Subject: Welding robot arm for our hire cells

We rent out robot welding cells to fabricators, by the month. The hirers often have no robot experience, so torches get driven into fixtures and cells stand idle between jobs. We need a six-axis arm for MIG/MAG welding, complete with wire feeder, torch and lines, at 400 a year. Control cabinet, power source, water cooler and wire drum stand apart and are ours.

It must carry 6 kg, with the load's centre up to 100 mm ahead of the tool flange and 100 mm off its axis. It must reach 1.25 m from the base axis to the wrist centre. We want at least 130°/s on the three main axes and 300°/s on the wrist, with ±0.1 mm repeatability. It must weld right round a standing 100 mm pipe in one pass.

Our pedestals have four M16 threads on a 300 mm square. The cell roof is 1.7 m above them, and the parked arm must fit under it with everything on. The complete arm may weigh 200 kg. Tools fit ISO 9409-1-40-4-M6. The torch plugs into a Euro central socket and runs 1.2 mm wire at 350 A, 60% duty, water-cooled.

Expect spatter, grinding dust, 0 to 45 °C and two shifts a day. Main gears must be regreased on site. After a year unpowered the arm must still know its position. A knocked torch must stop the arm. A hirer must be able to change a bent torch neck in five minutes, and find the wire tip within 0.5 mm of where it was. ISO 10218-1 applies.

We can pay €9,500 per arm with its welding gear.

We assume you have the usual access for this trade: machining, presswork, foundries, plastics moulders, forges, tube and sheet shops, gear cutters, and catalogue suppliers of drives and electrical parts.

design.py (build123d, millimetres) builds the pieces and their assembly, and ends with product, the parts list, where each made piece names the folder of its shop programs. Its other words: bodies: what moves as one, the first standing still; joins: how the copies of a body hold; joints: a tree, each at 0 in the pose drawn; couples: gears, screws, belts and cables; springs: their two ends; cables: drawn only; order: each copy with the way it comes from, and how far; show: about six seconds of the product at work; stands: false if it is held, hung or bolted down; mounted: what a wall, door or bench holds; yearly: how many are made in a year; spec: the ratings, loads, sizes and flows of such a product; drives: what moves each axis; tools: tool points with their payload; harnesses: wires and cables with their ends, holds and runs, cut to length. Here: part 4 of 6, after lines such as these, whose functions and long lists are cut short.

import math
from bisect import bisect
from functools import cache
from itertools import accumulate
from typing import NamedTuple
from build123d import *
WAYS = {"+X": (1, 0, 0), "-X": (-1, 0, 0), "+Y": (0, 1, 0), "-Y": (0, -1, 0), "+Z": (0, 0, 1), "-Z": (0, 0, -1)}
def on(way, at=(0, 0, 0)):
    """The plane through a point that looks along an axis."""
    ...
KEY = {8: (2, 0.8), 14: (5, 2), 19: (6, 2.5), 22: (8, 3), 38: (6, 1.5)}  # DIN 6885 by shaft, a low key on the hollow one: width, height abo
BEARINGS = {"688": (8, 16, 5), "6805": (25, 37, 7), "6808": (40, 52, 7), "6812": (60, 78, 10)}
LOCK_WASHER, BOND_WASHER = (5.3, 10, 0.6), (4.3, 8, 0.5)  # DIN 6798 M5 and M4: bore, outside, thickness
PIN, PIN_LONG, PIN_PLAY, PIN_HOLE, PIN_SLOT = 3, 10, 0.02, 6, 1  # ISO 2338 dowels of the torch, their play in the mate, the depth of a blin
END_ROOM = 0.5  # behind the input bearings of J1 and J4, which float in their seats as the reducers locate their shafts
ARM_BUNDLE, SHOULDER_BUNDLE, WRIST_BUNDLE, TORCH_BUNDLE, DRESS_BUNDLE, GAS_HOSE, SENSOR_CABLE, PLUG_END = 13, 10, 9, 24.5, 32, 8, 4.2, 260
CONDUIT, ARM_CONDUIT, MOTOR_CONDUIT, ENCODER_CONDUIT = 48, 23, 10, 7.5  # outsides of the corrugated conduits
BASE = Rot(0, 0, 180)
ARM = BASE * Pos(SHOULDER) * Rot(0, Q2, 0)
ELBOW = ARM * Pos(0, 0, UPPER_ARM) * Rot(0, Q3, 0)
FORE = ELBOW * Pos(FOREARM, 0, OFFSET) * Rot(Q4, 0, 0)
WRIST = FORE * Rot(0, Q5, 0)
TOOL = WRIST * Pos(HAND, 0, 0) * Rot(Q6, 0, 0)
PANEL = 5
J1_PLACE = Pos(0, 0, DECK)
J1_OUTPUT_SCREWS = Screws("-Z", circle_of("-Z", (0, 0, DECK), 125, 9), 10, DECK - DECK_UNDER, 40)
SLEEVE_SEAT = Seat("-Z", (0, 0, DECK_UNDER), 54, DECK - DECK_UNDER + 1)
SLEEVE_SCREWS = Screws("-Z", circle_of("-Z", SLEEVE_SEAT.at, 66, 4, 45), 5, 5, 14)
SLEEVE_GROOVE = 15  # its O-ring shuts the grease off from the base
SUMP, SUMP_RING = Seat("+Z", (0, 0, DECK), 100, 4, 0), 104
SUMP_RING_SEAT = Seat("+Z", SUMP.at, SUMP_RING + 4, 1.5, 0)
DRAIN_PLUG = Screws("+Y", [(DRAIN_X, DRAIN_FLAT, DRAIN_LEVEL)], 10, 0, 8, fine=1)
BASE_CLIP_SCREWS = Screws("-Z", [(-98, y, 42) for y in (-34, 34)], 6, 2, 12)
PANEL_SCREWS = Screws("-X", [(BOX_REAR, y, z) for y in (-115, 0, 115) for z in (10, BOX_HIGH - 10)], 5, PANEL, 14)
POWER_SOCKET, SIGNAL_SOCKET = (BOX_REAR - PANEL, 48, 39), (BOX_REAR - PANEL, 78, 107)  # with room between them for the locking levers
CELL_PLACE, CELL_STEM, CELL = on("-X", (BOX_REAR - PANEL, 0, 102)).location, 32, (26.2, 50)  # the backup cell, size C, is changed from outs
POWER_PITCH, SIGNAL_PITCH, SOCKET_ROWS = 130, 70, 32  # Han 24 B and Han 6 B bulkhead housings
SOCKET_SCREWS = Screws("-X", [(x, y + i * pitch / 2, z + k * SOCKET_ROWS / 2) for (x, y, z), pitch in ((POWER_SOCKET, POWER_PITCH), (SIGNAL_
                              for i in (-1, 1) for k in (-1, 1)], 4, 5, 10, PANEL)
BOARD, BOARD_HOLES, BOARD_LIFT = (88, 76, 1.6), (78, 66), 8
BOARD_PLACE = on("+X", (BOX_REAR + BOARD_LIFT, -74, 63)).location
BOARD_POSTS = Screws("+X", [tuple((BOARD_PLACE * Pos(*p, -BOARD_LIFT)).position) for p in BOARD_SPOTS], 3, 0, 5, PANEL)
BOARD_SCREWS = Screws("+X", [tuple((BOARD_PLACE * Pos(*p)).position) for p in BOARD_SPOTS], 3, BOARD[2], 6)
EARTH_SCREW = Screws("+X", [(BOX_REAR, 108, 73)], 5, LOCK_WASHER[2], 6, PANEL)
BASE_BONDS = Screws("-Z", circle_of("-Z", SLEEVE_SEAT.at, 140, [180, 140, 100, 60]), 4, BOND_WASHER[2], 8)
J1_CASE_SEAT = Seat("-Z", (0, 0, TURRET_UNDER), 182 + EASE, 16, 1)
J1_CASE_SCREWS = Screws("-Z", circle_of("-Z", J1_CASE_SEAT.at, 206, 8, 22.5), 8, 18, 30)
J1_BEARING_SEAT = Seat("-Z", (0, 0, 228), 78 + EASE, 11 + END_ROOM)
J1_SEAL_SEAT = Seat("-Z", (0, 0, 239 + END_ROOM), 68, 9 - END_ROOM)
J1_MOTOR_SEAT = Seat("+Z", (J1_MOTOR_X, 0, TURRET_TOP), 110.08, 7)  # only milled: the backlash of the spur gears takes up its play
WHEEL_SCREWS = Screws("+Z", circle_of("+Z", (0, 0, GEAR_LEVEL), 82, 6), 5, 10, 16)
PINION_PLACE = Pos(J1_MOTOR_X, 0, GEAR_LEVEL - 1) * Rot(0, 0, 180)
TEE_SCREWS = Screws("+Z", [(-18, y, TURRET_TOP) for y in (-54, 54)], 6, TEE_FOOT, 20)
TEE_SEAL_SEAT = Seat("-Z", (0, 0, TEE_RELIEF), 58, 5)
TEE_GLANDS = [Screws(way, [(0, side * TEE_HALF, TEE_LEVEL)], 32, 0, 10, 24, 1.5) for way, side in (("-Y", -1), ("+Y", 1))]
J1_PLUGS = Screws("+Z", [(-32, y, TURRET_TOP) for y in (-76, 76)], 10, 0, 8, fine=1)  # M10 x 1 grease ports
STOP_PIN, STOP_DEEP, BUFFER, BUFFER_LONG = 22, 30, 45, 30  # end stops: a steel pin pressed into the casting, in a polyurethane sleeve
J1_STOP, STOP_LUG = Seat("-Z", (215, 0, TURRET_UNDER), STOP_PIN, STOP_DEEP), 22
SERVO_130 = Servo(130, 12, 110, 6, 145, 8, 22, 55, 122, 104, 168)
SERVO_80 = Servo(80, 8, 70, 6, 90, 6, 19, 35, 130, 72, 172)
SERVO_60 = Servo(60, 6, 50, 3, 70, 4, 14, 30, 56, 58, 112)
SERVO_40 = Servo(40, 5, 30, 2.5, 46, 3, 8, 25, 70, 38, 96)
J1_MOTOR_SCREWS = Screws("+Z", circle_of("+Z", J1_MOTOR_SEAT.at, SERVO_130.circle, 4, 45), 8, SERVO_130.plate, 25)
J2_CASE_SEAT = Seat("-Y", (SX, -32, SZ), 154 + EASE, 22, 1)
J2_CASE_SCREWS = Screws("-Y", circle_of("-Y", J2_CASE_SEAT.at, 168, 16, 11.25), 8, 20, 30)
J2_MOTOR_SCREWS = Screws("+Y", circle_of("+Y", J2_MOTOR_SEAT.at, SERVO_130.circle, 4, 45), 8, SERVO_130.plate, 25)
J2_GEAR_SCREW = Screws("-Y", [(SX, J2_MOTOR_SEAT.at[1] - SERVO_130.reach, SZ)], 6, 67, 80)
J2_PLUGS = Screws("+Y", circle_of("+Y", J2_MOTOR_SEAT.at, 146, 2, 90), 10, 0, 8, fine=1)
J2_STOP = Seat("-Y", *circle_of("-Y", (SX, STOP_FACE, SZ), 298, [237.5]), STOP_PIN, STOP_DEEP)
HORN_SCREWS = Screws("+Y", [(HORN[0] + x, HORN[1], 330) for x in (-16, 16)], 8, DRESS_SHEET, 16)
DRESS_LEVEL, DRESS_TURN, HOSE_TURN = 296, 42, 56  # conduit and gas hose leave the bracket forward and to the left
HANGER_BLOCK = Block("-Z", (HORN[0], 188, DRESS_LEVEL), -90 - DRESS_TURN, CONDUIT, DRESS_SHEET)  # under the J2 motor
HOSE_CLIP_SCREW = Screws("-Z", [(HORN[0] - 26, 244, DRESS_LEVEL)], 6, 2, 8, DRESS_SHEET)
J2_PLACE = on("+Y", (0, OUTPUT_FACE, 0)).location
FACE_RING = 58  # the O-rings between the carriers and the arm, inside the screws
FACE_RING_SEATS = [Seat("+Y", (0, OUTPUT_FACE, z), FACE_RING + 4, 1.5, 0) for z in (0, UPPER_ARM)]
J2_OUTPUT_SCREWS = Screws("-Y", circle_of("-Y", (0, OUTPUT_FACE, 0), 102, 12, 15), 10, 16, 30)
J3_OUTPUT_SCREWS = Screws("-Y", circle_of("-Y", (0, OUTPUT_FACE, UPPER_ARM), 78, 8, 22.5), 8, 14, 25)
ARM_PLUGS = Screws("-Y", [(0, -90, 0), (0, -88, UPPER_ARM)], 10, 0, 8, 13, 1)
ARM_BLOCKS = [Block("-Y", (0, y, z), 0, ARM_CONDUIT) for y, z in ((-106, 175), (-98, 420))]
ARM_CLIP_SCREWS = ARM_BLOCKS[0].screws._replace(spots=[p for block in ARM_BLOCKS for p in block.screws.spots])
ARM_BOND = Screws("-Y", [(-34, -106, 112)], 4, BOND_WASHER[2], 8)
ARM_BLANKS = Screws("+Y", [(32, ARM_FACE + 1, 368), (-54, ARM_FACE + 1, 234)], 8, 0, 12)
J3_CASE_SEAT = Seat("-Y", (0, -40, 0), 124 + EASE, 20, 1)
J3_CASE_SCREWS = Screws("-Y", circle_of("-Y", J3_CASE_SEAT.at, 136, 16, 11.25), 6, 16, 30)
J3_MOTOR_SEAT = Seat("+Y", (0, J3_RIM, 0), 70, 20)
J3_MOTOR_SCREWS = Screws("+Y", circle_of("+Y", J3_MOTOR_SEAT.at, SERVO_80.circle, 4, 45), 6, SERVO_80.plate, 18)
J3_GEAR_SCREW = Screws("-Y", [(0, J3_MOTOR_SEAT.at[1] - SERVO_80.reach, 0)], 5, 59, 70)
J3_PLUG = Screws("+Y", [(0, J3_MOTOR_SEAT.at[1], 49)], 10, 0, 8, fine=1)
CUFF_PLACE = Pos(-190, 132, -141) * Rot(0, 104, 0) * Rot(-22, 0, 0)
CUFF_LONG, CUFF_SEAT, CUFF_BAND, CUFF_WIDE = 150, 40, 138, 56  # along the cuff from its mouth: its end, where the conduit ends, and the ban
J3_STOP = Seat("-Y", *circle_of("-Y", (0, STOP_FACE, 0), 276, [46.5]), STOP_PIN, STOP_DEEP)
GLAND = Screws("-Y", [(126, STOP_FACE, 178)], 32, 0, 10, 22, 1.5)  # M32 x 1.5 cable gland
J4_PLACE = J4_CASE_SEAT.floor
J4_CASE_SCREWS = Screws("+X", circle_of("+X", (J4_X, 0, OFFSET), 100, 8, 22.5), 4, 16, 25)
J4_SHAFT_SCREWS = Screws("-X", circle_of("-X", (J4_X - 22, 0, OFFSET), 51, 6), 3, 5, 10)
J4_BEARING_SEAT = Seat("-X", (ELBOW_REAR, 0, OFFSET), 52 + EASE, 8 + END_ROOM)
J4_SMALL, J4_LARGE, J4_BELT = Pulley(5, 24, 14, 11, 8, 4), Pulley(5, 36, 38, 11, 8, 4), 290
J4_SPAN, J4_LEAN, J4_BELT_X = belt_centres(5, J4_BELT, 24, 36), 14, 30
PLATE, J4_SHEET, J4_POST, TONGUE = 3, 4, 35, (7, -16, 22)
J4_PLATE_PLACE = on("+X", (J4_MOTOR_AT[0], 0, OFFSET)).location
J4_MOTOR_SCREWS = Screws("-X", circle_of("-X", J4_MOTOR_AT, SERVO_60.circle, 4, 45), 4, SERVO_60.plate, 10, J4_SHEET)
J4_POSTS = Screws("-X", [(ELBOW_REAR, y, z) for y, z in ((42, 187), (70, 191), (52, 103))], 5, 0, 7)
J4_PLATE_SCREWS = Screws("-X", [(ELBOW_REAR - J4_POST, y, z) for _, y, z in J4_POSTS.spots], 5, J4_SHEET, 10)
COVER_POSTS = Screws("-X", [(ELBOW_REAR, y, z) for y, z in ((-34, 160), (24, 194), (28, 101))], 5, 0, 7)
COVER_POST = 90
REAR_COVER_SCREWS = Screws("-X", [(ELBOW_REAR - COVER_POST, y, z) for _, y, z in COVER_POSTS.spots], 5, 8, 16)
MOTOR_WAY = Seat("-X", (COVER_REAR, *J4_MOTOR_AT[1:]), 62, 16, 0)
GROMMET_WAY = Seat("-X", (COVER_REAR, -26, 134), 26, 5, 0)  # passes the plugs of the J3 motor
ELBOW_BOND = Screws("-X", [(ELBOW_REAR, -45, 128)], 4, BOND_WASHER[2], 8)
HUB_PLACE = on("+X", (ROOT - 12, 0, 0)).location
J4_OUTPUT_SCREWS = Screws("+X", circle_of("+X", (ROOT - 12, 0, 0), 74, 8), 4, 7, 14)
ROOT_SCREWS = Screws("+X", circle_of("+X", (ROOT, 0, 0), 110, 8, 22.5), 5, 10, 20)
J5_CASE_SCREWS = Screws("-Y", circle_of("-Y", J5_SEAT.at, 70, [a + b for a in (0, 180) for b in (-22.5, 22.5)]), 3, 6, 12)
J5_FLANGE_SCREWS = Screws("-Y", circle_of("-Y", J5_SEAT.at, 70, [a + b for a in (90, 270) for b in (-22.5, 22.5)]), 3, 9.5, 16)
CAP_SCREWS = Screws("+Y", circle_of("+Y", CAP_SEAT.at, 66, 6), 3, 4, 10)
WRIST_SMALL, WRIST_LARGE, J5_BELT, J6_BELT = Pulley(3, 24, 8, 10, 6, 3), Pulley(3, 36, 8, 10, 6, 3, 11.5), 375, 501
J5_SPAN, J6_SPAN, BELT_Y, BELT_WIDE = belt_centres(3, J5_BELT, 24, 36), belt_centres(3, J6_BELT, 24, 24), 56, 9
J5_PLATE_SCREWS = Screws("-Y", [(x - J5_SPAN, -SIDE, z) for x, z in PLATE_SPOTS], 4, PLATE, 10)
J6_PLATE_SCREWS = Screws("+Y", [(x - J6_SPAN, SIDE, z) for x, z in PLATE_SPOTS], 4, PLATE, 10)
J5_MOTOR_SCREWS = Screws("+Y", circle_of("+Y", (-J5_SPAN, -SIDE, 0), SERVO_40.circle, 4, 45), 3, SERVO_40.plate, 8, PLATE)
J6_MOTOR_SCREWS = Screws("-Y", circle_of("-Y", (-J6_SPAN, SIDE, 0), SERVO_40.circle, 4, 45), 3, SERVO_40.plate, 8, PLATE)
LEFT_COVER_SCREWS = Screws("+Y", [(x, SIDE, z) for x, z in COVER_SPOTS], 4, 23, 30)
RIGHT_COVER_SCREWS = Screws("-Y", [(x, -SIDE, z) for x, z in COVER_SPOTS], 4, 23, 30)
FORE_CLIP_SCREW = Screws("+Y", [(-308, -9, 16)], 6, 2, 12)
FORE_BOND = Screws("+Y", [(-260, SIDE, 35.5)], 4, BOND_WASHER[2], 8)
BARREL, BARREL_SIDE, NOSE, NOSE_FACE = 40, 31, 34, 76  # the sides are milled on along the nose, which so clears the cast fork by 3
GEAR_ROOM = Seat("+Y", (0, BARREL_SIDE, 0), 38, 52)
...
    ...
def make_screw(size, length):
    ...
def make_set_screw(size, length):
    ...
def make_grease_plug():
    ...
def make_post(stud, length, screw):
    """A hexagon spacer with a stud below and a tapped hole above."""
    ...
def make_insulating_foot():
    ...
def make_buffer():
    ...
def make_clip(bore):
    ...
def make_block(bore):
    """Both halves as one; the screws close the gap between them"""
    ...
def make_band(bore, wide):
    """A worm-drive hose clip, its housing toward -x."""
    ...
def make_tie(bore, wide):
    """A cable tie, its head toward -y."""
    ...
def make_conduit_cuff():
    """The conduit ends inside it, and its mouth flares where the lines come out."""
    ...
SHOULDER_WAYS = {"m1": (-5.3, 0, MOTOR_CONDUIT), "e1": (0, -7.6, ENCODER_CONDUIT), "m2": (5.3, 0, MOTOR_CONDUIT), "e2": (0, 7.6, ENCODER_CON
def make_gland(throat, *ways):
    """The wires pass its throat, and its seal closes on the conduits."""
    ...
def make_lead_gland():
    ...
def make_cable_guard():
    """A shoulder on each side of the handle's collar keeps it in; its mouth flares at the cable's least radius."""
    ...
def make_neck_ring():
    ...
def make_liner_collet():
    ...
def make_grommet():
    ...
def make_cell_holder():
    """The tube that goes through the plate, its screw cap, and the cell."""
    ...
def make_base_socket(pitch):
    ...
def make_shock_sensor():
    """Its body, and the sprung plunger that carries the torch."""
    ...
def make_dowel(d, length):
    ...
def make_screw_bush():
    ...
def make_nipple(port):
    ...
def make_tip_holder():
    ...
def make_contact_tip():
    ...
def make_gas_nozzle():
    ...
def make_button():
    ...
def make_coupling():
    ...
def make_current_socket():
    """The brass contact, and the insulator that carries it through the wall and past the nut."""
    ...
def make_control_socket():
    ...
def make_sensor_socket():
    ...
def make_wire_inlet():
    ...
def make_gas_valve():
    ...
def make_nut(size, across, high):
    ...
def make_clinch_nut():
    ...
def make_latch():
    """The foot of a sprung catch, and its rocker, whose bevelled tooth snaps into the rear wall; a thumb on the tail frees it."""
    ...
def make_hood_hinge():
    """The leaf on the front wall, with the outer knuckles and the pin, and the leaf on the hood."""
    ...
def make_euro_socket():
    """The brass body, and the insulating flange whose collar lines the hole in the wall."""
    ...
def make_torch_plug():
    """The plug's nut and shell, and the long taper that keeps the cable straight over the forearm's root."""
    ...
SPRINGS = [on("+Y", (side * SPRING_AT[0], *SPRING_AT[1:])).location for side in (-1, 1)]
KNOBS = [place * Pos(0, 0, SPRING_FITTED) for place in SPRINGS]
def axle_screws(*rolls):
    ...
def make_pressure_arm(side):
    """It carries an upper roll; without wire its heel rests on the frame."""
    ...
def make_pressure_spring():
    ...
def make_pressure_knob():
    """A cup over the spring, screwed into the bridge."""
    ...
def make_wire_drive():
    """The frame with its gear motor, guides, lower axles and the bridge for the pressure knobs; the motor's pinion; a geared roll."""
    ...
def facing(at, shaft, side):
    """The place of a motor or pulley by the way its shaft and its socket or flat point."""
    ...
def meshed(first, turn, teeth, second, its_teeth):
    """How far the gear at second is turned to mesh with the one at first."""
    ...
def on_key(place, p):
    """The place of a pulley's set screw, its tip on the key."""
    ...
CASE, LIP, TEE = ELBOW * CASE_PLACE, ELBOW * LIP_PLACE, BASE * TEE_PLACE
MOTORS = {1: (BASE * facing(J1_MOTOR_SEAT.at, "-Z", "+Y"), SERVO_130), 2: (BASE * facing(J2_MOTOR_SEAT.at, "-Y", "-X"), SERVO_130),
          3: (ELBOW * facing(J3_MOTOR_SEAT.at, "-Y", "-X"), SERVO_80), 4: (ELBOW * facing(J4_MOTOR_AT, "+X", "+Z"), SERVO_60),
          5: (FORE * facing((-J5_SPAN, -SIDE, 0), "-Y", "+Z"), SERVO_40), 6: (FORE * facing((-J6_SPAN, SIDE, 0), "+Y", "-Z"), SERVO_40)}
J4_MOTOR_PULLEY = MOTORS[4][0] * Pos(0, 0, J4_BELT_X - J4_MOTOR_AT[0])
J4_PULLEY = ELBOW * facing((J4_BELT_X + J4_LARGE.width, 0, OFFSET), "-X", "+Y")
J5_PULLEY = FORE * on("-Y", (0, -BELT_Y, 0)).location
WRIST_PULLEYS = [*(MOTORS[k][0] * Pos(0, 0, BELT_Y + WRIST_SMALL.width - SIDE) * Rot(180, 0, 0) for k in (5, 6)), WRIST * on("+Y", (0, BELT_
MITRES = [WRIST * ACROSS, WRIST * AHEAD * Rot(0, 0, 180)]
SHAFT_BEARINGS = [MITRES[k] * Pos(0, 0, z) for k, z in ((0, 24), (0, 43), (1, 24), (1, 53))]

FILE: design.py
BUFFERS = [BASE * J1_STOP.mouth, BASE * J2_STOP.mouth, ELBOW * J3_STOP.mouth]
BONDS = [*BASE_BONDS.places(BASE, 0), *ELBOW_BOND.places(ELBOW, 0), *FORE_BOND.places(FORE, 0), *ARM_BOND.places(ARM, 0)]
PLUGS = [*J1_PLUGS.places(BASE), *J2_PLUGS.places(BASE), *ARM_PLUGS.places(ARM), *J3_PLUG.places(ELBOW), *WRIST_PLUG.places(WRIST), *DRAIN_PLUG.places(BASE)]
HARNESS_CLIP, SHOULDER_CLIP = (place * Rot(0, 0, turn) for place, turn in zip(BASE_CLIP_SCREWS.places(BASE, 0), (-90, 90)))
WRIST_CLIP = FORE_CLIP_SCREW.places(FORE, 0)[0] * Rot(0, 0, 90)
HOSE_CLIP = HOSE_CLIP_SCREW.places(BASE, 0)[0] * Rot(0, 0, -90 - HOSE_TURN)
GLANDS, SHOULDER_GLAND = [*GLAND.places(ELBOW), *TEE_GLANDS[0].places(TEE)], TEE_GLANDS[1].places(TEE)[0]
CUFF = ELBOW * CUFF_PLACE
ROLL_TURNS = [meshed(FEED_AT, 0, FEED_TEETH, p, ROLL_TEETH) for p in ROLL_SPOTS[:2]]
ROLL_TURNS += [meshed(ROLL_SPOTS[k], ROLL_TURNS[k], ROLL_TEETH, ROLL_SPOTS[k + 2], ROLL_TEETH) for k in (0, 1)]
ROLLS = [CASE * DRIVE_PLACE * Pos(p) * Rot(0, 0, turn) for p, turn in zip(ROLL_SPOTS, ROLL_TURNS)]
BEHIND = Pos(0, 0, -CASE_SHEET) * Rot(180, 0, 0)
NUTS = [CASE * place * (Pos() if name == "Gas valve" else BEHIND) for name, place in zip(FITTING_NAMES, FITTINGS) if name not in STEMS]
CURRENT_NUT, CONTROL_NUT = (CASE * rear_panel(name) * BEHIND for name in STEMS)
CLINCH_NUTS = [CASE * place * BEHIND for place in CLINCH_SEATS + HOOD_LEAF_SCREWS.places(rise=0)]
VALVE, EURO, DRIVE = CASE * rear_panel("Gas valve") * BEHIND, CASE * on("+X", EURO_AT).location, CASE * DRIVE_PLACE
TORCH = TOOL * TORCH_PLACE
TIP = TORCH * NECK_TIP
HANDLE_SCREWS, LEAD_OUTLET = [HANDLE_SCREW.places(TORCH * turn)[0] for turn in HANDLE_TURNS], LEAD_GLAND.places(TORCH * LEAD_TURN)[0]
# Each dowel of the torch with the piece that it is pressed into
TORCH_DOWELS = [(place, holder) for pins, link, holder in (
    (DISC_PIN, TOOL, "Sensor spacer"), (SENSOR_PIN, TOOL, "Sensor spacer"), (BRACKET_PINS, TOOL, "Sensor plunger"), (CLAMP_PINS, TOOL, "Torch clamp"),
    (BUSH_PIN, TORCH, "Torch clamp"), (BODY_PIN, TORCH, "Torch body"), (NECK_PIN, TORCH, "Torch body")) for place in pins.places(link)]

# Each screw pattern with its frame and its body
SCREWS = {
    "J1 output screw": (J1_OUTPUT_SCREWS, BASE, "base"), "Sleeve screw": (SLEEVE_SCREWS, BASE, "base"), "Base clip screw": (BASE_CLIP_SCREWS, BASE, "base"),
    "Panel screw": (PANEL_SCREWS, BASE, "base"), "Socket screw": (SOCKET_SCREWS, BASE, "base"), "Board screw": (BOARD_SCREWS, BASE, "base"),
    "Earth screw": (EARTH_SCREW, BASE, "base"), "Base bond screw": (BASE_BONDS, BASE, "base"), "Elbow bond screw": (ELBOW_BOND, ELBOW, "elbow"),
    "Forearm bond screw": (FORE_BOND, FORE, "forearm"), "J5 flange screw": (J5_FLANGE_SCREWS, FORE, "forearm"), "Arm bond screw": (ARM_BOND, ARM, "upper arm"),
    "Wheel screw": (WHEEL_SCREWS, BASE, "J1 centre"), "J1 case screw": (J1_CASE_SCREWS, BASE, "turret"), "J1 motor screw": (J1_MOTOR_SCREWS, BASE, "turret"),
    "Tee screw": (TEE_SCREWS, BASE, "turret"), "J2 case screw": (J2_CASE_SCREWS, BASE, "turret"),
    "J2 motor screw": (J2_MOTOR_SCREWS, BASE, "turret"), "J2 gear screw": (J2_GEAR_SCREW, BASE, "J2 rotor"),
    "Dress bracket screw": (HORN_SCREWS, BASE, "turret"), "Hanger screw": (HANGER_BLOCK.screws, BASE, "turret"), "Hose clip screw": (HOSE_CLIP_SCREW, BASE, "turret"),
    "J2 output screw": (J2_OUTPUT_SCREWS, ARM, "upper arm"), "J3 output screw": (J3_OUTPUT_SCREWS, ARM, "upper arm"),
    "Arm clip screw": (ARM_CLIP_SCREWS, ARM, "upper arm"), "Blanking screw": (ARM_BLANKS, ARM, "upper arm"),
    "J3 case screw": (J3_CASE_SCREWS, ELBOW, "elbow"), "J3 motor screw": (J3_MOTOR_SCREWS, ELBOW, "elbow"), "J3 gear screw": (J3_GEAR_SCREW, ELBOW, "J3 rotor"),
    "J4 case screw": (J4_CASE_SCREWS, ELBOW, "elbow"), "J4 shaft screw": (J4_SHAFT_SCREWS, ELBOW, "J4 input"),
    "J4 motor screw": (J4_MOTOR_SCREWS, ELBOW, "elbow"), "J4 plate screw": (J4_PLATE_SCREWS, ELBOW, "elbow"), "Elbow cover screw": (REAR_COVER_SCREWS, ELBOW, "elbow"),
    "J4 output screw": (J4_OUTPUT_SCREWS, FORE, "forearm"), "Root screw": (ROOT_SCREWS, FORE, "forearm"), "J5 case screw": (J5_CASE_SCREWS, FORE, "forearm"),
    "Cap screw": (CAP_SCREWS, FORE, "forearm"), "J5 plate screw": (J5_PLATE_SCREWS, FORE, "forearm"), "J6 plate screw": (J6_PLATE_SCREWS, FORE, "forearm"),
    "J5 motor screw": (J5_MOTOR_SCREWS, FORE, "forearm"), "J6 motor screw": (J6_MOTOR_SCREWS, FORE, "forearm"), "Wrist clip screw": (FORE_CLIP_SCREW, FORE, "forearm"),
    "Left cover screw": (LEFT_COVER_SCREWS, FORE, "forearm"), "Right cover screw": (RIGHT_COVER_SCREWS, FORE, "forearm"),
    "J5 output screw": (J5_OUTPUT_SCREWS, WRIST, "wrist"), "Trunnion screw": (TRUNNION_SCREWS, WRIST, "wrist"), "J6 case screw": (J6_CASE_SCREWS, WRIST, "wrist"),
    "Flange screw": (FLANGE_SCREWS, TOOL, "tool"), "Disc screw": (DISC_SCREWS, TOOL, "tool"), "Sensor screw": (SENSOR_SCREWS, TOOL, "tool"),
    "Bracket screw": (BRACKET_SCREWS, TOOL, "tool"), "Clamp screw": (CLAMP_SCREWS, TOOL, "tool"), "Pinch screw": (PINCH_SCREWS, TOOL, "tool"),
    "Feeder plate screw": (SHELF_SCREWS, ELBOW, "elbow"), "Dress clip screw": (LIP_BLOCK.screws, LIP, "elbow"), "Foot screw": (FOOT_SCREWS, CASE, "elbow"),
    "Wall leaf screw": (WALL_LEAF_SCREWS, CASE, "elbow"), "Hood leaf screw": (HOOD_LEAF_SCREWS, CASE, "hood"),
    "Euro socket screw": (EURO_SCREWS, CASE, "elbow"), "Drive screw": (DRIVE_SCREWS, CASE, "elbow"), "Roll screw": (axle_screws(0, 1), DRIVE, "elbow"),
    "Rear roll screw": (axle_screws(2), DRIVE, "pressure arm 1"), "Front roll screw": (axle_screws(3), DRIVE, "pressure arm 2"),
}


def screws(name):
    pattern, link, _ = SCREWS[name]
    return [place * make_screw(pattern.size, pattern.length) for place in pattern.places(link)]


def at_each(places, piece):
    return [place * piece for place in places]


if __name__ == "__main__":
    j1_case, j1_output, j1_input = make_j1_reducer()
    j2_case, j2_output, j2_input = make_j2_reducer()
    j3_case, j3_output, j3_input = make_j3_reducer()
    j4_case, j4_output, j4_input = make_j4_reducer()
    j5_case, j5_output, j5_input = make_j5_reducer()
    j6_case, j6_output, j6_input = make_j6_reducer()
    rings = {name: make_bearing(name) for name in BEARINGS}
    sensor, plunger = make_shock_sensor()
    drive, feed_pinion, feed_roll = make_wire_drive()
    cell_holder, cell_cap, cell = make_cell_holder()
    current_socket, current_insulator = make_current_socket()
    euro_socket, euro_flange = make_euro_socket()
    catch, rocker = make_latch()
    wall_leaf, hood_leaf = make_hood_hinge()
    assembly = Compound(children=[
        BASE * make_base(),  # Base-1
        BASE * PANEL_PLACE * make_connector_plate(),  # Connector plate-1
        BASE * on("-X", POWER_SOCKET).location * make_base_socket(POWER_PITCH),  # Power socket-1
        BASE * on("-X", SIGNAL_SOCKET).location * make_base_socket(SIGNAL_PITCH),  # Signal socket-1
        *at_each(BOARD_POSTS.places(BASE), make_post(BOARD_POSTS, BOARD_LIFT, BOARD_SCREWS)),  # Board spacer
        BASE * BOARD_PLACE * make_backup_board(),  # Backup board-1
        EARTH_SCREW.places(BASE, 0)[0] * make_washer(*LOCK_WASHER),  # Earth lock washer-1
        *at_each(BONDS, make_washer(*BOND_WASHER)),  # Bond washer
        BASE * CELL_PLACE * cell_holder,  # Cell holder-1
        BASE * CELL_PLACE * cell_cap,  # Holder cap-1
        BASE * CELL_PLACE * cell,  # Backup cell-1
        BASE * CELL_PLACE * Pos(0, 0, -PANEL - 6) * make_nut(CELL_STEM, 36, 6),  # Holder nut-1
        BASE * SLEEVE_PLACE * make_j1_sleeve(),  # J1 sleeve-1
        BASE * SLEEVE_PLACE * Pos(0, 0, SLEEVE_GROOVE) * make_o_ring(SLEEVE_SEAT.d),  # Sleeve O-ring-1
        BASE * SUMP_RING_SEAT.floor * Pos(0, 0, SUMP_RING_SEAT.depth / 2) * make_face_ring(SUMP_RING),  # Sump O-ring-1
        BASE * J1_PLACE * j1_output,  # J1 reducer carrier-1
        BASE * J1_PLACE * j1_case,  # J1 reducer case-1
        BASE * J1_PLACE * j1_input,  # J1 reducer input-1
        BASE * WHEEL_PLACE * make_centre_wheel(),  # Centre wheel-1
        BASE * J1_BEARING_SEAT.floor * Pos(0, 0, END_ROOM) * rings["6812"][0],  # Wheel bearing inner-1
        BASE * J1_BEARING_SEAT.floor * Pos(0, 0, END_ROOM) * rings["6812"][1],  # Wheel bearing outer-1

        BASE * J1_SEAL_SEAT.floor * Rot(180, 0, 0) * Pos(0, 0, -8) * make_lip_seal(),  # Sleeve seal-1
        BASE * make_turret(),  # Turret-1
        BASE * PINION_PLACE * make_j1_pinion(),  # J1 pinion-1
        BASE * PINION_PLACE * on("+X", (19.99, 0, 30)).location * make_set_screw(6, 6),  # Pinion set screw-1
        MOTORS[1][0] * make_motor(SERVO_130),  # J1 motor-1
        BASE * facing(J1_MOTOR_SEAT.at, "-Z", "-X") * make_rotor(SERVO_130),  # J1 rotor-1
        BASE * J2_CASE_PLACE * j2_case,  # J2 reducer case-1
        ARM * J2_PLACE * j2_output,  # J2 reducer carrier-1
        BASE * J2_CASE_PLACE * Rot(0, 0, 180) * j2_input,  # J2 reducer input-1
        MOTORS[2][0] * make_motor(SERVO_130),  # J2 motor-1
        MOTORS[2][0] * make_rotor(SERVO_130),  # J2 rotor-1
        BASE * J1_PLACE * Pos(0, 0, 55) * make_o_ring(J1_CASE_SEAT.d),  # J1 O-ring-1
        BASE * J2_CASE_PLACE * Pos(0, 0, 49) * make_o_ring(J2_CASE_SEAT.d),  # J2 O-ring-1
        ELBOW * J2_PLACE * Pos(0, 0, 41) * make_o_ring(J3_CASE_SEAT.d),  # J3 O-ring-1
        *[MOTORS[k][0] * Pos(0, 0, 3) * make_o_ring(SERVO_130.pilot) for k in (1, 2)],  # Motor O-ring
        MOTORS[3][0] * Pos(0, 0, 3) * make_o_ring(SERVO_80.pilot),  # J3 motor O-ring-1
        *at_each(BUFFERS, make_buffer()),  # Stop buffer
        *at_each(BUFFERS, make_stop_pin()),  # Stop pin
        *at_each(PLUGS, make_grease_plug()),  # Grease plug
        TEE * make_cable_tee(),  # Cable tee-1
        TEE * TEE_SEAL_SEAT.floor * Rot(180, 0, 0) * Pos(0, 0, -4) * make_slim_seal(50, TEE_SEAL_SEAT.d),  # Tee seal-1
        SHOULDER_GLAND * make_gland(24, *SHOULDER_WAYS.values()),  # Shoulder gland-1
        HARNESS_CLIP * make_clip(ARM_BUNDLE),  # Harness clip-1
        SHOULDER_CLIP * make_clip(SHOULDER_BUNDLE),  # Shoulder clip-1
        *at_each([ARM * block.place for block in ARM_BLOCKS], make_block(ARM_CONDUIT)),  # Arm clamp
        BASE * DRESS_PLACE * make_dress_bracket(),  # Dress bracket-1
        BASE * HANGER_BLOCK.place * make_block(CONDUIT),  # Conduit clamp-1
        CUFF * make_conduit_cuff(),  # Conduit cuff-1
        CUFF * Pos(0, 0, CUFF_BAND) * make_tie(CUFF_WIDE - 0.4, 9),  # Cuff band-1
        HOSE_CLIP * make_clip(GAS_HOSE),  # Hose clip-1
        ARM * make_upper_arm(),  # Upper arm-1
        *at_each([ARM * seat.floor * Pos(0, 0, seat.depth / 2) for seat in FACE_RING_SEATS], make_face_ring()),  # Carrier O-ring
        ARM * J3_OUTPUT_PLACE * j3_output,  # J3 reducer carrier-1
        ELBOW * J2_PLACE * j3_case,  # J3 reducer case-1
        ELBOW * J2_PLACE * Rot(0, 0, 180) * j3_input,  # J3 reducer input-1
        ELBOW * make_elbow_housing(),  # Elbow housing-1
        MOTORS[3][0] * make_motor(SERVO_80),  # J3 motor-1
        MOTORS[3][0] * make_rotor(SERVO_80),  # J3 rotor-1
        *at_each(GLANDS, make_gland(17, (0, 0, ARM_CONDUIT))),  # Cable gland
        ELBOW * J4_PLACE * j4_case,  # J4 reducer case-1
        FORE * J4_OUTPUT_PLACE * j4_output,  # J4 reducer output-1
        ELBOW * J4_PLACE * j4_input,  # J4 wave generator-1
        ELBOW * J4_SHAFT_PLACE * make_j4_shaft(),  # J4 shaft-1
        ELBOW * J4_SHAFT_PLACE * make_key(*J4_KEY),  # J4 key-1
        ELBOW * J4_BEARING_SEAT.floor * Pos(0, 0, END_ROOM) * rings["6808"][0],  # J4 bearing inner-1
        ELBOW * J4_BEARING_SEAT.floor * Pos(0, 0, END_ROOM) * rings["6808"][1],  # J4 bearing outer-1
        J4_PULLEY * make_j4_pulley(),  # J4 pulley-1
        J4_MOTOR_PULLEY * make_j4_motor_pulley(),  # J4 motor pulley-1
        *at_each([on_key(J4_PULLEY, J4_LARGE), on_key(J4_MOTOR_PULLEY, J4_SMALL)], make_set_screw(4, 8)),  # J4 set screw
        ELBOW * J4_AXIS.location * Pos(0, 0, J4_BELT_X + 1) * Rot(0, 0, J4_LEAN) * make_belt(J4_LARGE, J4_SMALL, J4_SPAN),  # J4 belt-1
        *at_each(J4_POSTS.places(ELBOW), make_post(J4_POSTS, J4_POST, J4_PLATE_SCREWS)),  # Motor spacer
        ELBOW * J4_PLATE_PLACE * make_j4_motor_plate(),  # J4 motor plate-1
        MOTORS[4][0] * make_motor(SERVO_60),  # J4 motor-1
        MOTORS[4][0] * make_rotor(SERVO_60),  # J4 rotor-1
        *at_each(COVER_POSTS.places(ELBOW), make_post(COVER_POSTS, COVER_POST, REAR_COVER_SCREWS)),  # Cover spacer
        ELBOW * make_elbow_cover(),  # Elbow cover-1
        ELBOW * GROMMET_WAY.mouth * make_grommet(),  # Grommet-1
        MOTORS[4][0] * Pos(0, 0, -SERVO_60.stack - 9) * make_washer(SERVO_60.cap, MOTOR_WAY.d + 2.4, 9),  # Motor gasket-1
        FORE * HUB_PLACE * make_j4_hub(),  # J4 hub-1
        FORE * HUB_PLACE * make_j4_sleeve(),  # J4 sleeve-1
        FORE * make_forearm(),  # Forearm-1
        *at_each([FORE * LEFT_SIDE, FORE * RIGHT_SIDE], make_side_cover()),  # Side cover
        WRIST_CLIP * make_clip(WRIST_BUNDLE),  # Wrist clip-1
        *at_each([MOTORS[k][0] * Rot(0, 0, 90) for k in (5, 6)], make_wrist_motor_plate()),  # Wrist motor plate
        MOTORS[5][0] * make_motor(SERVO_40),  # J5 motor-1
        MOTORS[5][0] * make_rotor(SERVO_40),  # J5 rotor-1
        MOTORS[6][0] * make_motor(SERVO_40),  # J6 motor-1
        MOTORS[6][0] * make_rotor(SERVO_40),  # J6 rotor-1
        *at_each(WRIST_PULLEYS, make_wrist_pulley()),  # Wrist pulley
        J5_PULLEY * make_j5_pulley(),  # J5 pulley-1
        *at_each([*(on_key(place, WRIST_SMALL) for place in WRIST_PULLEYS), on_key(J5_PULLEY, WRIST_LARGE)], make_set_screw(3, 8)),  # Wrist set screw
        J5_PULLEY * Pos(0, 0, 0.5) * Rot(0, 0, 180) * make_belt(WRIST_LARGE, WRIST_SMALL, J5_SPAN),  # J5 belt-1
        FORE * facing((0, BELT_Y + 0.5, 0), "+Y", "-X") * make_belt(WRIST_SMALL, WRIST_SMALL, J6_SPAN),  # J6 belt-1
        FORE * J5_PLACE * j5_case,  # J5 reducer case-1
        WRIST * J5_PLACE * j5_output,  # J5 reducer output-1
        FORE * J5_PLACE * j5_input,  # J5 wave generator-1
        FORE * J5_PLACE * make_key(*J5_KEY),  # J5 key-1
        FORE * J5_PLACE * make_j5_input_flange(),  # J5 input flange-1
        *[FORE * J5_PLACE * Pos(0, 0, z) * rings["688"][0] for z in INPUT_BEARINGS],  # Input bearing inner
        *[FORE * J5_PLACE * Pos(0, 0, z) * rings["688"][1] for z in INPUT_BEARINGS],  # Input bearing outer
        WRIST * make_wrist_body(),  # Wrist body-1
        WRIST * GEAR_ROOM.mouth * make_trunnion(),  # Trunnion-1
        WRIST * ACROSS * Pos(0, 0, 45) * rings["6805"][0],  # J5 bearing inner-1
        FORE * ACROSS * Pos(0, 0, 45) * rings["6805"][1],  # J5 bearing outer-1
        FORE * LEFT_SIDE * make_bearing_cap(),  # Bearing cap-1
        FORE * ACROSS * Pos(0, 0, 40) * make_slim_seal(28, 37),  # Trunnion seal-1
        WRIST * ACROSS * Pos(0, 0, 50) * make_slim_seal(8, 14),  # Cross shaft seal-1
        MITRES[0] * make_key(*CROSS_KEY),  # Cross shaft key-1
        MITRES[0] * make_cross_shaft(),  # Cross shaft-1
        MITRES[1] * make_j6_shaft(),  # J6 shaft-1
        *at_each(MITRES, make_mitre_gear()),  # Mitre gear
        *[MITRE_SET.places(place, -1)[0] * make_set_screw(4, 5) for place in MITRES],  # Mitre set screw
        *at_each(SHAFT_BEARINGS, rings["688"][0]),  # Shaft bearing inner
        *at_each(SHAFT_BEARINGS, rings["688"][1]),  # Shaft bearing outer
        MITRES[1] * Pos(0, 0, MITRE_BACK) * make_bevel_cartridge(),  # Bevel cartridge-1
        WRIST * J6_SEAT.mouth * j6_case,  # J6 reducer case-1
        TOOL * J6_OUTPUT_PLACE * j6_output,  # J6 reducer output-1
        MITRES[1] * Pos(0, 0, NOSE_FACE) * j6_input,  # J6 wave generator-1
        TOOL * AHEAD * make_tool_flange(),  # Tool flange-1
        TOOL * AHEAD * Pos(DOWEL[0], 0, -8) * make_dowel(DOWEL[1], 16),  # Flange dowel-1
        TOOL * AHEAD * make_insulating_disc(),  # Insulating disc-1
        *at_each(DISC_SCREWS.places(TOOL, DISC + BUSH_SEAT), make_screw_bush()),  # Screw bush
        *at_each([place * Pos(0, 0, -PIN_LONG / 2) for place, _ in TORCH_DOWELS], make_dowel(PIN, PIN_LONG)),  # Torch dowel
        TOOL * SPACER_PLACE * make_sensor_spacer(),  # Sensor spacer-1
        TOOL * AHEAD * Pos(0, 0, DISC + SPACER) * sensor,  # Shock sensor-1
        TOOL * AHEAD * Pos(0, 0, DISC + SPACER) * plunger,  # Sensor plunger-1
        TOOL * BRACKET_PLACE * make_torch_bracket(),  # Torch bracket-1
        TOOL * CLAMP_PLACE * make_torch_clamp(),  # Torch clamp-1
        TORCH * make_torch_handle(),  # Torch handle-1
        TORCH * make_cable_guard(),  # Cable guard-1
        TORCH * Pos(0, 0, HANDLE_BAND) * make_band(HANDLE_COLLAR, 9),  # Handle band-1
        LEAD_OUTLET * make_lead_gland(),  # Lead gland-1
        TORCH * make_torch_bush(),  # Torch bush-1
        TORCH * make_torch_body(),  # Torch body-1
        CURRENT_PORT.places(TORCH)[0] * make_nipple(CURRENT_PORT),  # Current nipple-1
        *at_each(TORCH_PORTS.places(TORCH), make_nipple(TORCH_PORTS)),  # Hose nipple
        TORCH * Pos(0, 0, COLLET_REAR) * make_liner_collet(),  # Liner collet-1
        TORCH * Pos(0, 0, COLLET_REAR + COLLET_GROOVE) * make_face_ring(COLLET_RING[0] + 0.3, COLLET_RING[1]),  # Liner O-ring-1
        TORCH * make_neck_nut(),  # Neck nut-1
        TORCH * make_nut_core(),  # Nut core-1
        TORCH * make_neck_ring(),  # Neck ring-1
        TORCH * make_neck_foot(),  # Neck foot-1
        TORCH * Pos(0, 0, NECK_GROOVE) * make_o_ring(NECK_SOCKET),  # Neck O-ring-1
        *at_each([TORCH * seat.floor * Pos(0, 0, seat.depth / 2) for seat in PORT_SEATS], make_face_ring(*PORT_RING)),  # Port O-ring
        TORCH * make_liner_tube(),  # Liner tube-1
        *at_each([TORCH * Pos(side * WATER_GAP, 0) for side in (-1, 1)], make_current_tube()),  # Current tube
        TORCH * make_neck_potting(),  # Neck potting-1
        TORCH * make_neck_sleeve(),  # Neck sleeve-1
        TORCH * make_swan_neck(),  # Swan neck-1
        TIP * make_neck_head(),  # Neck head-1
        TIP * make_neck_insulator(),  # Neck insulator-1
        TIP * make_tip_holder(),  # Tip holder-1
        TIP * make_contact_tip(),  # Contact tip-1
        TIP * make_gas_nozzle(),  # Gas nozzle-1
        ELBOW * RISER_PLACE * make_feeder_riser(),  # Feeder riser-1
        ELBOW * SHELF_PLACE * make_feeder_plate(),  # Feeder plate-1
        LIP * LIP_BLOCK.place * make_block(DRESS_BUNDLE),  # Dress clamp-1
        *at_each(FOOT_STUDS.places(ELBOW), make_insulating_foot()),  # Insulating foot
        CASE * make_feeder_tray(),  # Feeder tray-1
        *at_each([CASE * on("-Y", (CASE_END - CASE_SHEET, y, 0)).location for y in (-FLOOR_HALF, FLOOR_HALF + CASE_SHEET)], make_tray_gusset()),  # Tray gusset
        CASE * make_feeder_hood(),  # Feeder hood-1
        *at_each(CLINCH_NUTS, make_clinch_nut()),  # Clinch nut
        CASE * wall_leaf,  # Wall leaf-1
        CASE * hood_leaf,  # Hood leaf-1
        *at_each([CASE * place for place in LATCHES], catch),  # Hood catch
        *at_each([CASE * place for place in LATCHES], rocker),  # Catch rocker
        *at_each([CASE * place * Pos(0, 0, -CASE_SHEET) for place in LATCH_STUDS], make_dowel(LATCH_STUD, 8)),  # Catch stud
        *at_each([CASE * place * Pos(0, 0, 2) for place in LATCH_STUDS], make_nut(LATCH_STUD, 5.5, 2.4)),  # Catch nut
        DRIVE * drive,  # Wire drive-1
        DRIVE * Pos(FEED_AT) * feed_pinion,  # Feed pinion-1
        DRIVE * make_pressure_arm(-1),  # Rear pressure arm-1
        DRIVE * make_pressure_arm(1),  # Front pressure arm-1
        *at_each([DRIVE * place for place in SPRINGS], make_pressure_spring()),  # Pressure spring
        *at_each([DRIVE * place for place in KNOBS], make_pressure_knob()),  # Pressure knob
        *at_each(ROLLS, feed_roll),  # Feed roll
        EURO * euro_socket,  # Euro socket-1
        EURO * euro_flange,  # Euro flange-1
        EURO_SET.places(DRIVE)[0] * make_set_screw(EURO_SET.size, EURO_SET.length),  # Outlet set screw-1
        EURO * make_torch_plug(),  # Torch plug-1
        CASE * front_panel("Inch button") * make_button(),  # Inch button-1
        CASE * front_panel("Gas button") * make_button(),  # Gas button-1
        *at_each([CASE * front_panel("Red coupling"), CASE * rear_panel("Red coupling")], make_coupling()),  # Red coupling
        *at_each([CASE * front_panel("Blue coupling"), CASE * rear_panel("Blue coupling")], make_coupling()),  # Blue coupling
        CASE * rear_panel("Current socket") * current_socket,  # Current socket-1
        CASE * rear_panel("Current socket") * current_insulator,  # Current insulator-1
        CURRENT_NUT * make_nut(STEMS["Current socket"][0], 36, 7),  # Current socket nut-1
        CASE * rear_panel("Control socket") * make_control_socket(),  # Control socket-1
        CONTROL_NUT * make_nut(STEMS["Control socket"][0], 22, 4),  # Control socket nut-1
        CASE * rear_panel("Sensor socket") * make_sensor_socket(),  # Sensor socket-1
        CASE * rear_panel("Wire inlet") * make_wire_inlet(),  # Wire inlet-1
        VALVE * make_gas_valve(),  # Gas valve-1
        *at_each(NUTS, make_nut(FITTING, 18, 6)),  # Panel nut
        *screws("J1 output screw"),  # J1 output screw
        *screws("Sleeve screw"),  # Sleeve screw
        *screws("Base clip screw"),  # Base clip screw
        *screws("Panel screw"),  # Panel screw
        *screws("Socket screw"),  # Socket screw
        *screws("Board screw"),  # Board screw
        *screws("Earth screw"),  # Earth screw
        *screws("Wheel screw"),  # Wheel screw
        *screws("J1 case screw"),  # J1 case screw
        *screws("J1 motor screw"),  # J1 motor screw
        *screws("Tee screw"),  # Tee screw
        *screws("J2 case screw"),  # J2 case screw
        *screws("J2 motor screw"),  # J2 motor screw
        *screws("J2 gear screw"),  # J2 gear screw
        *screws("Dress bracket screw"),  # Dress bracket screw
        *screws("Hanger screw"),  # Hanger screw
        *screws("Hose clip screw"),  # Hose clip screw
        *screws("J2 output screw"),  # J2 output screw
        *screws("J3 output screw"),  # J3 output screw
        *screws("Arm clip screw"),  # Arm clip screw
        *screws("Blanking screw"),  # Blanking screw
        *screws("J3 case screw"),  # J3 case screw
        *screws("J3 motor screw"),  # J3 motor screw
        *screws("J3 gear screw"),  # J3 gear screw
        *screws("J4 case screw"),  # J4 case screw
        *screws("J4 shaft screw"),  # J4 shaft screw
        *screws("J4 motor screw"),  # J4 motor screw
        *screws("J4 plate screw"),  # J4 plate screw
        *screws("Elbow cover screw"),  # Elbow cover screw
        *screws("J4 output screw"),  # J4 output screw
        *screws("Root screw"),  # Root screw
        *screws("J5 case screw"),  # J5 case screw
        *screws("Cap screw"),  # Cap screw
        *screws("J5 plate screw"),  # J5 plate screw
        *screws("J6 plate screw"),  # J6 plate screw
        *screws("J5 motor screw"),  # J5 motor screw
        *screws("J6 motor screw"),  # J6 motor screw
        *screws("Wrist clip screw"),  # Wrist clip screw
        *screws("Left cover screw"),  # Left cover screw
        *screws("Right cover screw"),  # Right cover screw
        *screws("J5 output screw"),  # J5 output screw
        *screws("Trunnion screw"),  # Trunnion screw
        *screws("J6 case screw"),  # J6 case screw
        *screws("Flange screw"),  # Flange screw
        *screws("Disc screw"),  # Disc screw
        *screws("Sensor screw"),  # Sensor screw
        *screws("Bracket screw"),  # Bracket screw
        *screws("Clamp screw"),  # Clamp screw
        *screws("Pinch screw"),  # Pinch screw
        *screws("Feeder plate screw"),  # Feeder plate screw
        *screws("Dress clip screw"),  # Dress clip screw
        *screws("Foot screw"),  # Foot screw
        *screws("Euro socket screw"),  # Euro socket screw
        *screws("Drive screw"),  # Drive screw
        *screws("Roll screw"),  # Roll screw
        *screws("Rear roll screw"),  # Rear roll screw
        *screws("Front roll screw"),  # Front roll screw
        *screws("Wall leaf screw"),  # Wall leaf screw
        *screws("Hood leaf screw"),  # Hood leaf screw
        *screws("Base bond screw"),  # Base bond screw
        *screws("Elbow bond screw"),  # Elbow bond screw
        *screws("Forearm bond screw"),  # Forearm bond screw
        *screws("J5 flange screw"),  # J5 flange screw
        *screws("Arm bond screw"),  # Arm bond screw
        *at_each(HANDLE_SCREWS, make_screw(HANDLE_SCREW.size, HANDLE_SCREW.length)),  # Handle screw
    ])


# ======== The product
def point(link, *at):
    return [round(c, 3) for c in (link * Pos(*at)).position]


def toward(link, way="+Z"):
    return [round(c, 6) for c in ((link * Pos(WAYS.get(way, way))).position - link.position).normalized()]


def copies(name, *numbers):
    return [f"{name}-{k}" for k in numbers]


def ones(names):
    """Copies from a list in words; a name without a number is the first copy."""
    return [n if n[0] == "@" or n.rpartition("-")[2].isdigit() else f"{n}-1" for n in names.split(", ")]


def all_screws(name):
    return copies(name, *range(1, len(SCREWS[name][0].spots) + 1))


def thread(male, d, pitch, z0, z1):
    return {"male": male, "d": d, "pitch": pitch, "from": [0, 0, z0], "to": [0, 0, z1]}


def threads(s, within=Location()):
    return [{"male": False, "d": s.size, "pitch": s.pitch, "from": point(p, 0, 0, 0), "to": point(p, 0, 0, -s.thread)} for p in s.places(within.inverse(), 0)]


def bought(name, finish, material, grams, tapped_holes=None):
    return {"bought": name, "finish": finish, "material": material, "grams": grams, **({"threads": tapped_holes} if tapped_holes else {})}


def post(stud, length, screw, grams):
    return bought(f"hexagon spacer M{stud.size} x {length}, male and female", "zinc steel", "steel", grams,
                  [thread(True, stud.size, stud.pitch, 0, -stud.length), thread(False, stud.size, stud.pitch, length, length - screw.thread)])


def fitting(name, finish, material, grams):
    return bought(name, finish, material, grams, [thread(True, FITTING, 1, 0, -12)])


RED, BLACK, BLUE = "#e3223a paint", "#1b1b20 paint", "#1e9be0 plastic"
A356, AL, AL_SHEET, STEEL, C45, GEAR_STEEL = "aluminium A356", "aluminium 6061-T6", "aluminium 5052-H32", "mild steel S235", "steel C45", "alloy steel 42CrMo4"
MADE = {
    "Base": ("cast iron", RED), "Turret": ("ductile iron", RED), "Upper arm": ("ductile iron", RED), "Elbow housing": (A356, RED), "Elbow cover": (A356, RED),
    "Forearm": (A356, RED), "Side cover": (A356, RED), "Wrist body": (A356, BLACK), "Connector plate": (STEEL, "zinc steel"), "Backup board": ("FR4", "green plastic"),
    "J1 sleeve": (C45, "steel"), "Centre wheel": (GEAR_STEEL, "steel"), "J1 pinion": (GEAR_STEEL, "steel"), "Dress bracket": (STEEL, "zinc steel"),
    "J4 shaft": (C45, "steel"), "J4 hub": (AL, RED), "J4 sleeve": ("stainless steel 304", "stainless steel"), "J4 pulley": (AL, "aluminium"),
    "J4 motor pulley": (AL, "aluminium"), "J4 motor plate": (STEEL, "zinc steel"), "Wrist motor plate": (STEEL, "zinc steel"), "Wrist pulley": (AL, "aluminium"),
    "J5 pulley": (AL, "aluminium"), "Trunnion": (C45, "steel"), "Bearing cap": (AL, "aluminium"), "Bevel cartridge": (AL, "aluminium"), "Cross shaft": (C45, "steel"),
    "J6 shaft": (C45, "steel"), "Tool flange": ("stainless steel 303", "stainless steel"), "Insulating disc": ("phenolic laminate", "black plastic"),
    "Sensor spacer": (AL, "aluminium"), "Torch bracket": (AL, "aluminium"), "Torch clamp": (AL, "aluminium"), "Torch handle": ("acetal (POM)", BLUE),
    "Torch body": ("brass C360", "brass"), "Neck nut": ("acetal (POM)", "white plastic"), "Swan neck": ("brass C260", "brass"), "Feeder riser": (AL, "aluminium"),
    "Feeder plate": (AL_SHEET, "aluminium"), "Feeder tray": (AL_SHEET, BLACK), "Feeder hood": (AL_SHEET, BLACK),
    "Stop pin": (GEAR_STEEL, "blackened steel"), "J5 input flange": (AL, "aluminium"), "Torch bush": ("phenolic laminate", "black plastic"), "Nut core": ("brass C360", "brass"),
    "Neck foot": ("brass C360", "brass"), "Neck head": ("copper", "copper"), "Current tube": ("copper", "copper"), "Liner tube": ("copper", "copper"),
    "Neck insulator": ("phenolic laminate", "#ecd9ab plastic"), "Cable tee": (A356, RED), "Tray gusset": (AL_SHEET, BLACK),
}
PIECES = {name: {"folder": name.lower().replace(" ", "_"), "material": material, "finish": finish} for name, (material, finish) in MADE.items()}
PIECES["Torch body"]["threads"] = [thread(True, *NUT_THREAD, BODY_END, 146)]
PIECES["Nut core"]["threads"] = [thread(False, *NUT_THREAD, 148, BODY_END + 1)]
# Screws of class 12.9; they and the set screws go in with medium thread locker, and the covers lie in liquid gasket; neither is listed as a join
PIECES |= {name: {"bought": f"ISO4762 M{s.size}x{s.length}"} for name, (s, _, _) in SCREWS.items()}
PIECES["Blanking screw"]["finish"] = "zinc steel"
# By axis: watts, rated N m, rated and highest rpm, grams
RATINGS = {1: (1500, 4.8, 3000, 4500, 6600), 2: (1500, 4.8, 3000, 4500, 6600), 3: (750, 2.4, 3000, 4500, 3300),
           4: (200, 0.64, 3000, 5000, 1300), 5: (100, 0.32, 3000, 5000, 650), 6: (100, 0.32, 3000, 5000, 650)}
for axis, (watts, torque, rpm, top, grams) in RATINGS.items():
    servo = MOTORS[axis][1]
    sealed = "shaft oil seal, " if axis <= 3 else ""  # these shafts stand in the grease of their reducers
    unit = f"J{axis} AC servo motor 200 V {watts} W, {torque} N m, {rpm} to {top} rpm, {servo.flange} flange, with {sealed}24 V brake and 17-bit absolute encoder"
    PIECES[f"J{axis} motor"] = bought(unit, BLACK, "steel", 0.75 * grams)
    PIECES[f"J{axis} rotor"] = bought(unit, "steel", "steel", 0.25 * grams, threads(shaft_end(servo)) if servo.flange >= 80 else None)

for unit, parts in {
    "hollow cycloidal reducer RV-50C, 32.54:1, with main bearings and seals": {
        "J1 reducer case": (6200, None), "J1 reducer carrier": (7400, threads(J1_OUTPUT_SCREWS, J1_PLACE)), "J1 reducer input": (1000, threads(WHEEL_SCREWS, J1_PLACE))},
    "cycloidal reducer RV-60N, 145.61:1, with main bearings and seal": {
        "J2 reducer case": (3200, None), "J2 reducer carrier": (5300, threads(J2_OUTPUT_SCREWS, J2_PLACE)), "J2 reducer input": (400, None)},
    "cycloidal reducer RV-20E, 105:1, with main bearings and seal": {
        "J3 reducer case": (1900, None), "J3 reducer carrier": (2600, threads(J3_OUTPUT_SCREWS, J3_OUTPUT_PLACE)), "J3 reducer input": (200, None)},
    "hollow strain wave reducer size 25, 50:1, with sealed crossed roller bearing": {
        "J4 reducer case": (560, None), "J4 reducer output": (580, threads(J4_OUTPUT_SCREWS, J4_OUTPUT_PLACE)), "J4 wave generator": (300, threads(J4_SHAFT_SCREWS, J4_PLACE))},
    "flat strain wave reducer size 20, 50:1, with sealed crossed roller bearing": {
        "J5 reducer case": (330, None), "J5 reducer output": (220, threads(J5_OUTPUT_SCREWS, J5_PLACE)), "J5 wave generator": (100, None)},
    "strain wave reducer size 14, 50:1, with sealed crossed roller bearing": {
        "J6 reducer case": (270, None), "J6 reducer output": (170, threads(FLANGE_SCREWS, J6_OUTPUT_PLACE)), "J6 wave generator": (60, None)},
}.items():
    PIECES |= {name: bought(unit, "steel", "steel", *part) for name, part in parts.items()}
PIECES |= {f"Shaft bearing {ring}": {"bought": "BEARING 688"} for ring in ("inner", "outer")}
for name, size, grams in (("Wheel bearing", "6812", 52), ("J4 bearing", "6808-2RS C3", 17), ("J5 bearing", "6805-2RS", 11), ("Input bearing", "688-2RS C3", 2)):
    PIECES |= {f"{name} {ring}": bought(f"ball bearing {size}", "steel", "steel", grams) for ring in ("inner", "outer")}
for name, seat in {"Sleeve O-ring": SLEEVE_SEAT, "J1 O-ring": J1_CASE_SEAT, "J2 O-ring": J2_CASE_SEAT, "J3 O-ring": J3_CASE_SEAT,
                   "Motor O-ring": J1_MOTOR_SEAT, "J3 motor O-ring": J3_MOTOR_SEAT}.items():
    PIECES[name] = {"bought": f"ORING {round(seat.d) - 3.2:g}x2"}
SHOCK_SENSOR, WIRE_DRIVE = "torch shock sensor with potential-free break contact, 24 V", "four-roll wire drive on an insulating frame, with pressure arms, gear motor 24 V 80 W and encoder"
CELL_HOLDER, HOOD_HINGE, HOOD_CATCH = "panel holder for one C cell, with spring contact and screw cap", "torque hinge 3 N m, 76 mm, opening 100 degrees", "rocker catch with return spring, 30 mm"
CURRENT_SOCKET, EURO_SOCKET = "insulated welding current socket 400 A", "Euro central socket 500 A with insulating flange and two control contacts"
PIECES |= {
    "Power socket": bought("heavy-duty bulkhead socket, size 24 B, six modules of 6 x 16 A 500 V", "grey paint", "aluminium", 330),
    "Signal socket": bought("heavy-duty bulkhead socket, size 6 B, 24 x 10 A", "grey paint", "aluminium", 170),
    "Board spacer": post(BOARD_POSTS, BOARD_LIFT, BOARD_SCREWS, 2), "Handle screw": {"bought": f"ISO4762 M{HANDLE_SCREW.size}x{HANDLE_SCREW.length}"},
    "Motor spacer": post(J4_POSTS, J4_POST, J4_PLATE_SCREWS, 15), "Cover spacer": post(COVER_POSTS, COVER_POST, REAR_COVER_SCREWS, 38),
    "Sump O-ring": {"bought": f"ORING {SUMP_RING}x2"}, "Liner O-ring": {"bought": "ORING {}x{}".format(*COLLET_RING)}, "Outlet set screw": {"bought": f"ISO4026 M{EURO_SET.size}x{EURO_SET.length}"},
    "Tee seal": bought("radial shaft seal 50 x 58 x 4", "black rubber", "rubber NBR", 5),
    "Sleeve seal": bought("radial shaft seal 50 x 68 x 8", "black rubber", "rubber NBR", 20),
    "Pinion set screw": {"bought": "ISO4026 M6x6"}, "J4 set screw": {"bought": "ISO4026 M4x8"}, "Wrist set screw": {"bought": "ISO4026 M3x8"},
    "Mitre set screw": {"bought": "ISO4026 M4x5"}, "Flange dowel": {"bought": "ISO2338 6x16"}, "Clinch nut": {"bought": "CLINCH M4"}, "Panel nut": {"bought": "ISO4035 M12x1"},
    "Carrier O-ring": {"bought": f"ORING {FACE_RING}x2"}, "Catch nut": {"bought": "ISO4032 M3"}, "Catch stud": {"bought": "STUD M3x8"}, "Torch dowel": {"bought": f"ISO2338 {PIN}x{PIN_LONG}"},
    "Neck O-ring": {"bought": f"ORING {NECK_SOCKET - 3.2:g}x2"}, "Port O-ring": {"bought": "ORING {}x{}".format(*PORT_RING)},
    "Bond washer": bought("serrated lock washer DIN 6798 A 4.3", "zinc steel", "steel", 0.2), "Earth lock washer": bought("serrated lock washer DIN 6798 A 5.3", "zinc steel", "steel", 0.3),
    "Stop buffer": bought(f"polyurethane tube buffer {BUFFER} x {STOP_PIN} x {BUFFER_LONG}, 92 Shore A", "black rubber", "TPU", 44),
    **{name: bought(f"parallel key DIN 6885 A {KEY[shaft][0]} x {high} x {long}", "steel", "steel", grams)
       for name, (shaft, high, long, _), grams in (("J4 key", J4_KEY, 2.8), ("J5 key", J5_KEY, 0.2), ("Cross shaft key", CROSS_KEY, 0.4))},
    "Trunnion seal": bought("radial shaft seal 28 x 37 x 4", "black rubber", "rubber NBR", 3), "Cross shaft seal": bought("radial shaft seal 8 x 14 x 4", "black rubber", "rubber NBR", 1),
    "Motor gasket": bought("self-adhesive sealing strip, closed-cell NBR foam, 9 wide", "black rubber", "foam", 1),
    "Cell holder": bought(CELL_HOLDER, "black plastic", "PA6-GF30", 22, [thread(True, CELL_STEM, 1.5, 0, -16), thread(True, CELL_STEM, 1.5, 12, 3)]),
    "Holder cap": bought("screw cap with contact for a C size panel holder", "black plastic", "PA6-GF30", 10, [thread(False, CELL_STEM, 1.5, 3, 16)]),
    "Holder nut": bought(f"lock nut M{CELL_STEM} x 1.5", "black plastic", "PA6-GF30", 3, [thread(False, CELL_STEM, 1.5, 0, 6)]),
    "Backup cell": bought("lithium primary cell ER26500, 3.6 V 8.5 Ah", "green plastic", "steel", 52),
    "Screw bush": bought("insulating collar bush for M6, glass laminate", "green plastic", "phenolic laminate", 0.6),
    **{name: bought(f"crimp nipple M{port.size} x 1 with captive seal", "brass", "brass", grams, [thread(True, port.size, 1, 0, -port.length)])
       for name, port, grams in (("Current nipple", CURRENT_PORT, 13), ("Hose nipple", TORCH_PORTS, 8))},
    "Neck sleeve": bought("braided glass-fibre insulating sleeving 17 x 0.5, silicone coated, 2.5 kV", "white fabric", "fabric", 6),
    "Liner collet": bought("crimp collet for a jacketed 4 mm wire liner", "brass", "brass", 4),
    "Cable guard": bought(f"rubber kink guard for a {TORCH_BUNDLE} mm torch cable", "black rubber", "rubber CR", 26),
    "Handle band": bought("worm-drive hose clip DIN 3017, 32 to 50 mm, 9 wide, enamelled", "#1e6fc0 paint", "steel", 18),
    "Lead gland": bought("cable gland M8 x 1, 3 to 5 mm", "black plastic", "PA6", 1, [thread(True, LEAD_GLAND.size, 1, 0, -LEAD_GLAND.length)]),
    "Grease plug": bought("screw plug DIN 908 M10 x 1 with captive seal", "zinc steel", "steel", 7, [thread(True, 10, 1, 0, -8)]),
    "Harness clip": bought(f"cushioned P-clip DIN 3016, {ARM_BUNDLE} mm", "zinc steel", "steel", 14),
    "Shoulder clip": bought(f"cushioned P-clip DIN 3016, {SHOULDER_BUNDLE} mm", "zinc steel", "steel", 10),
    "Wrist clip": bought(f"cushioned P-clip DIN 3016, {WRIST_BUNDLE} mm", "zinc steel", "steel", 10),
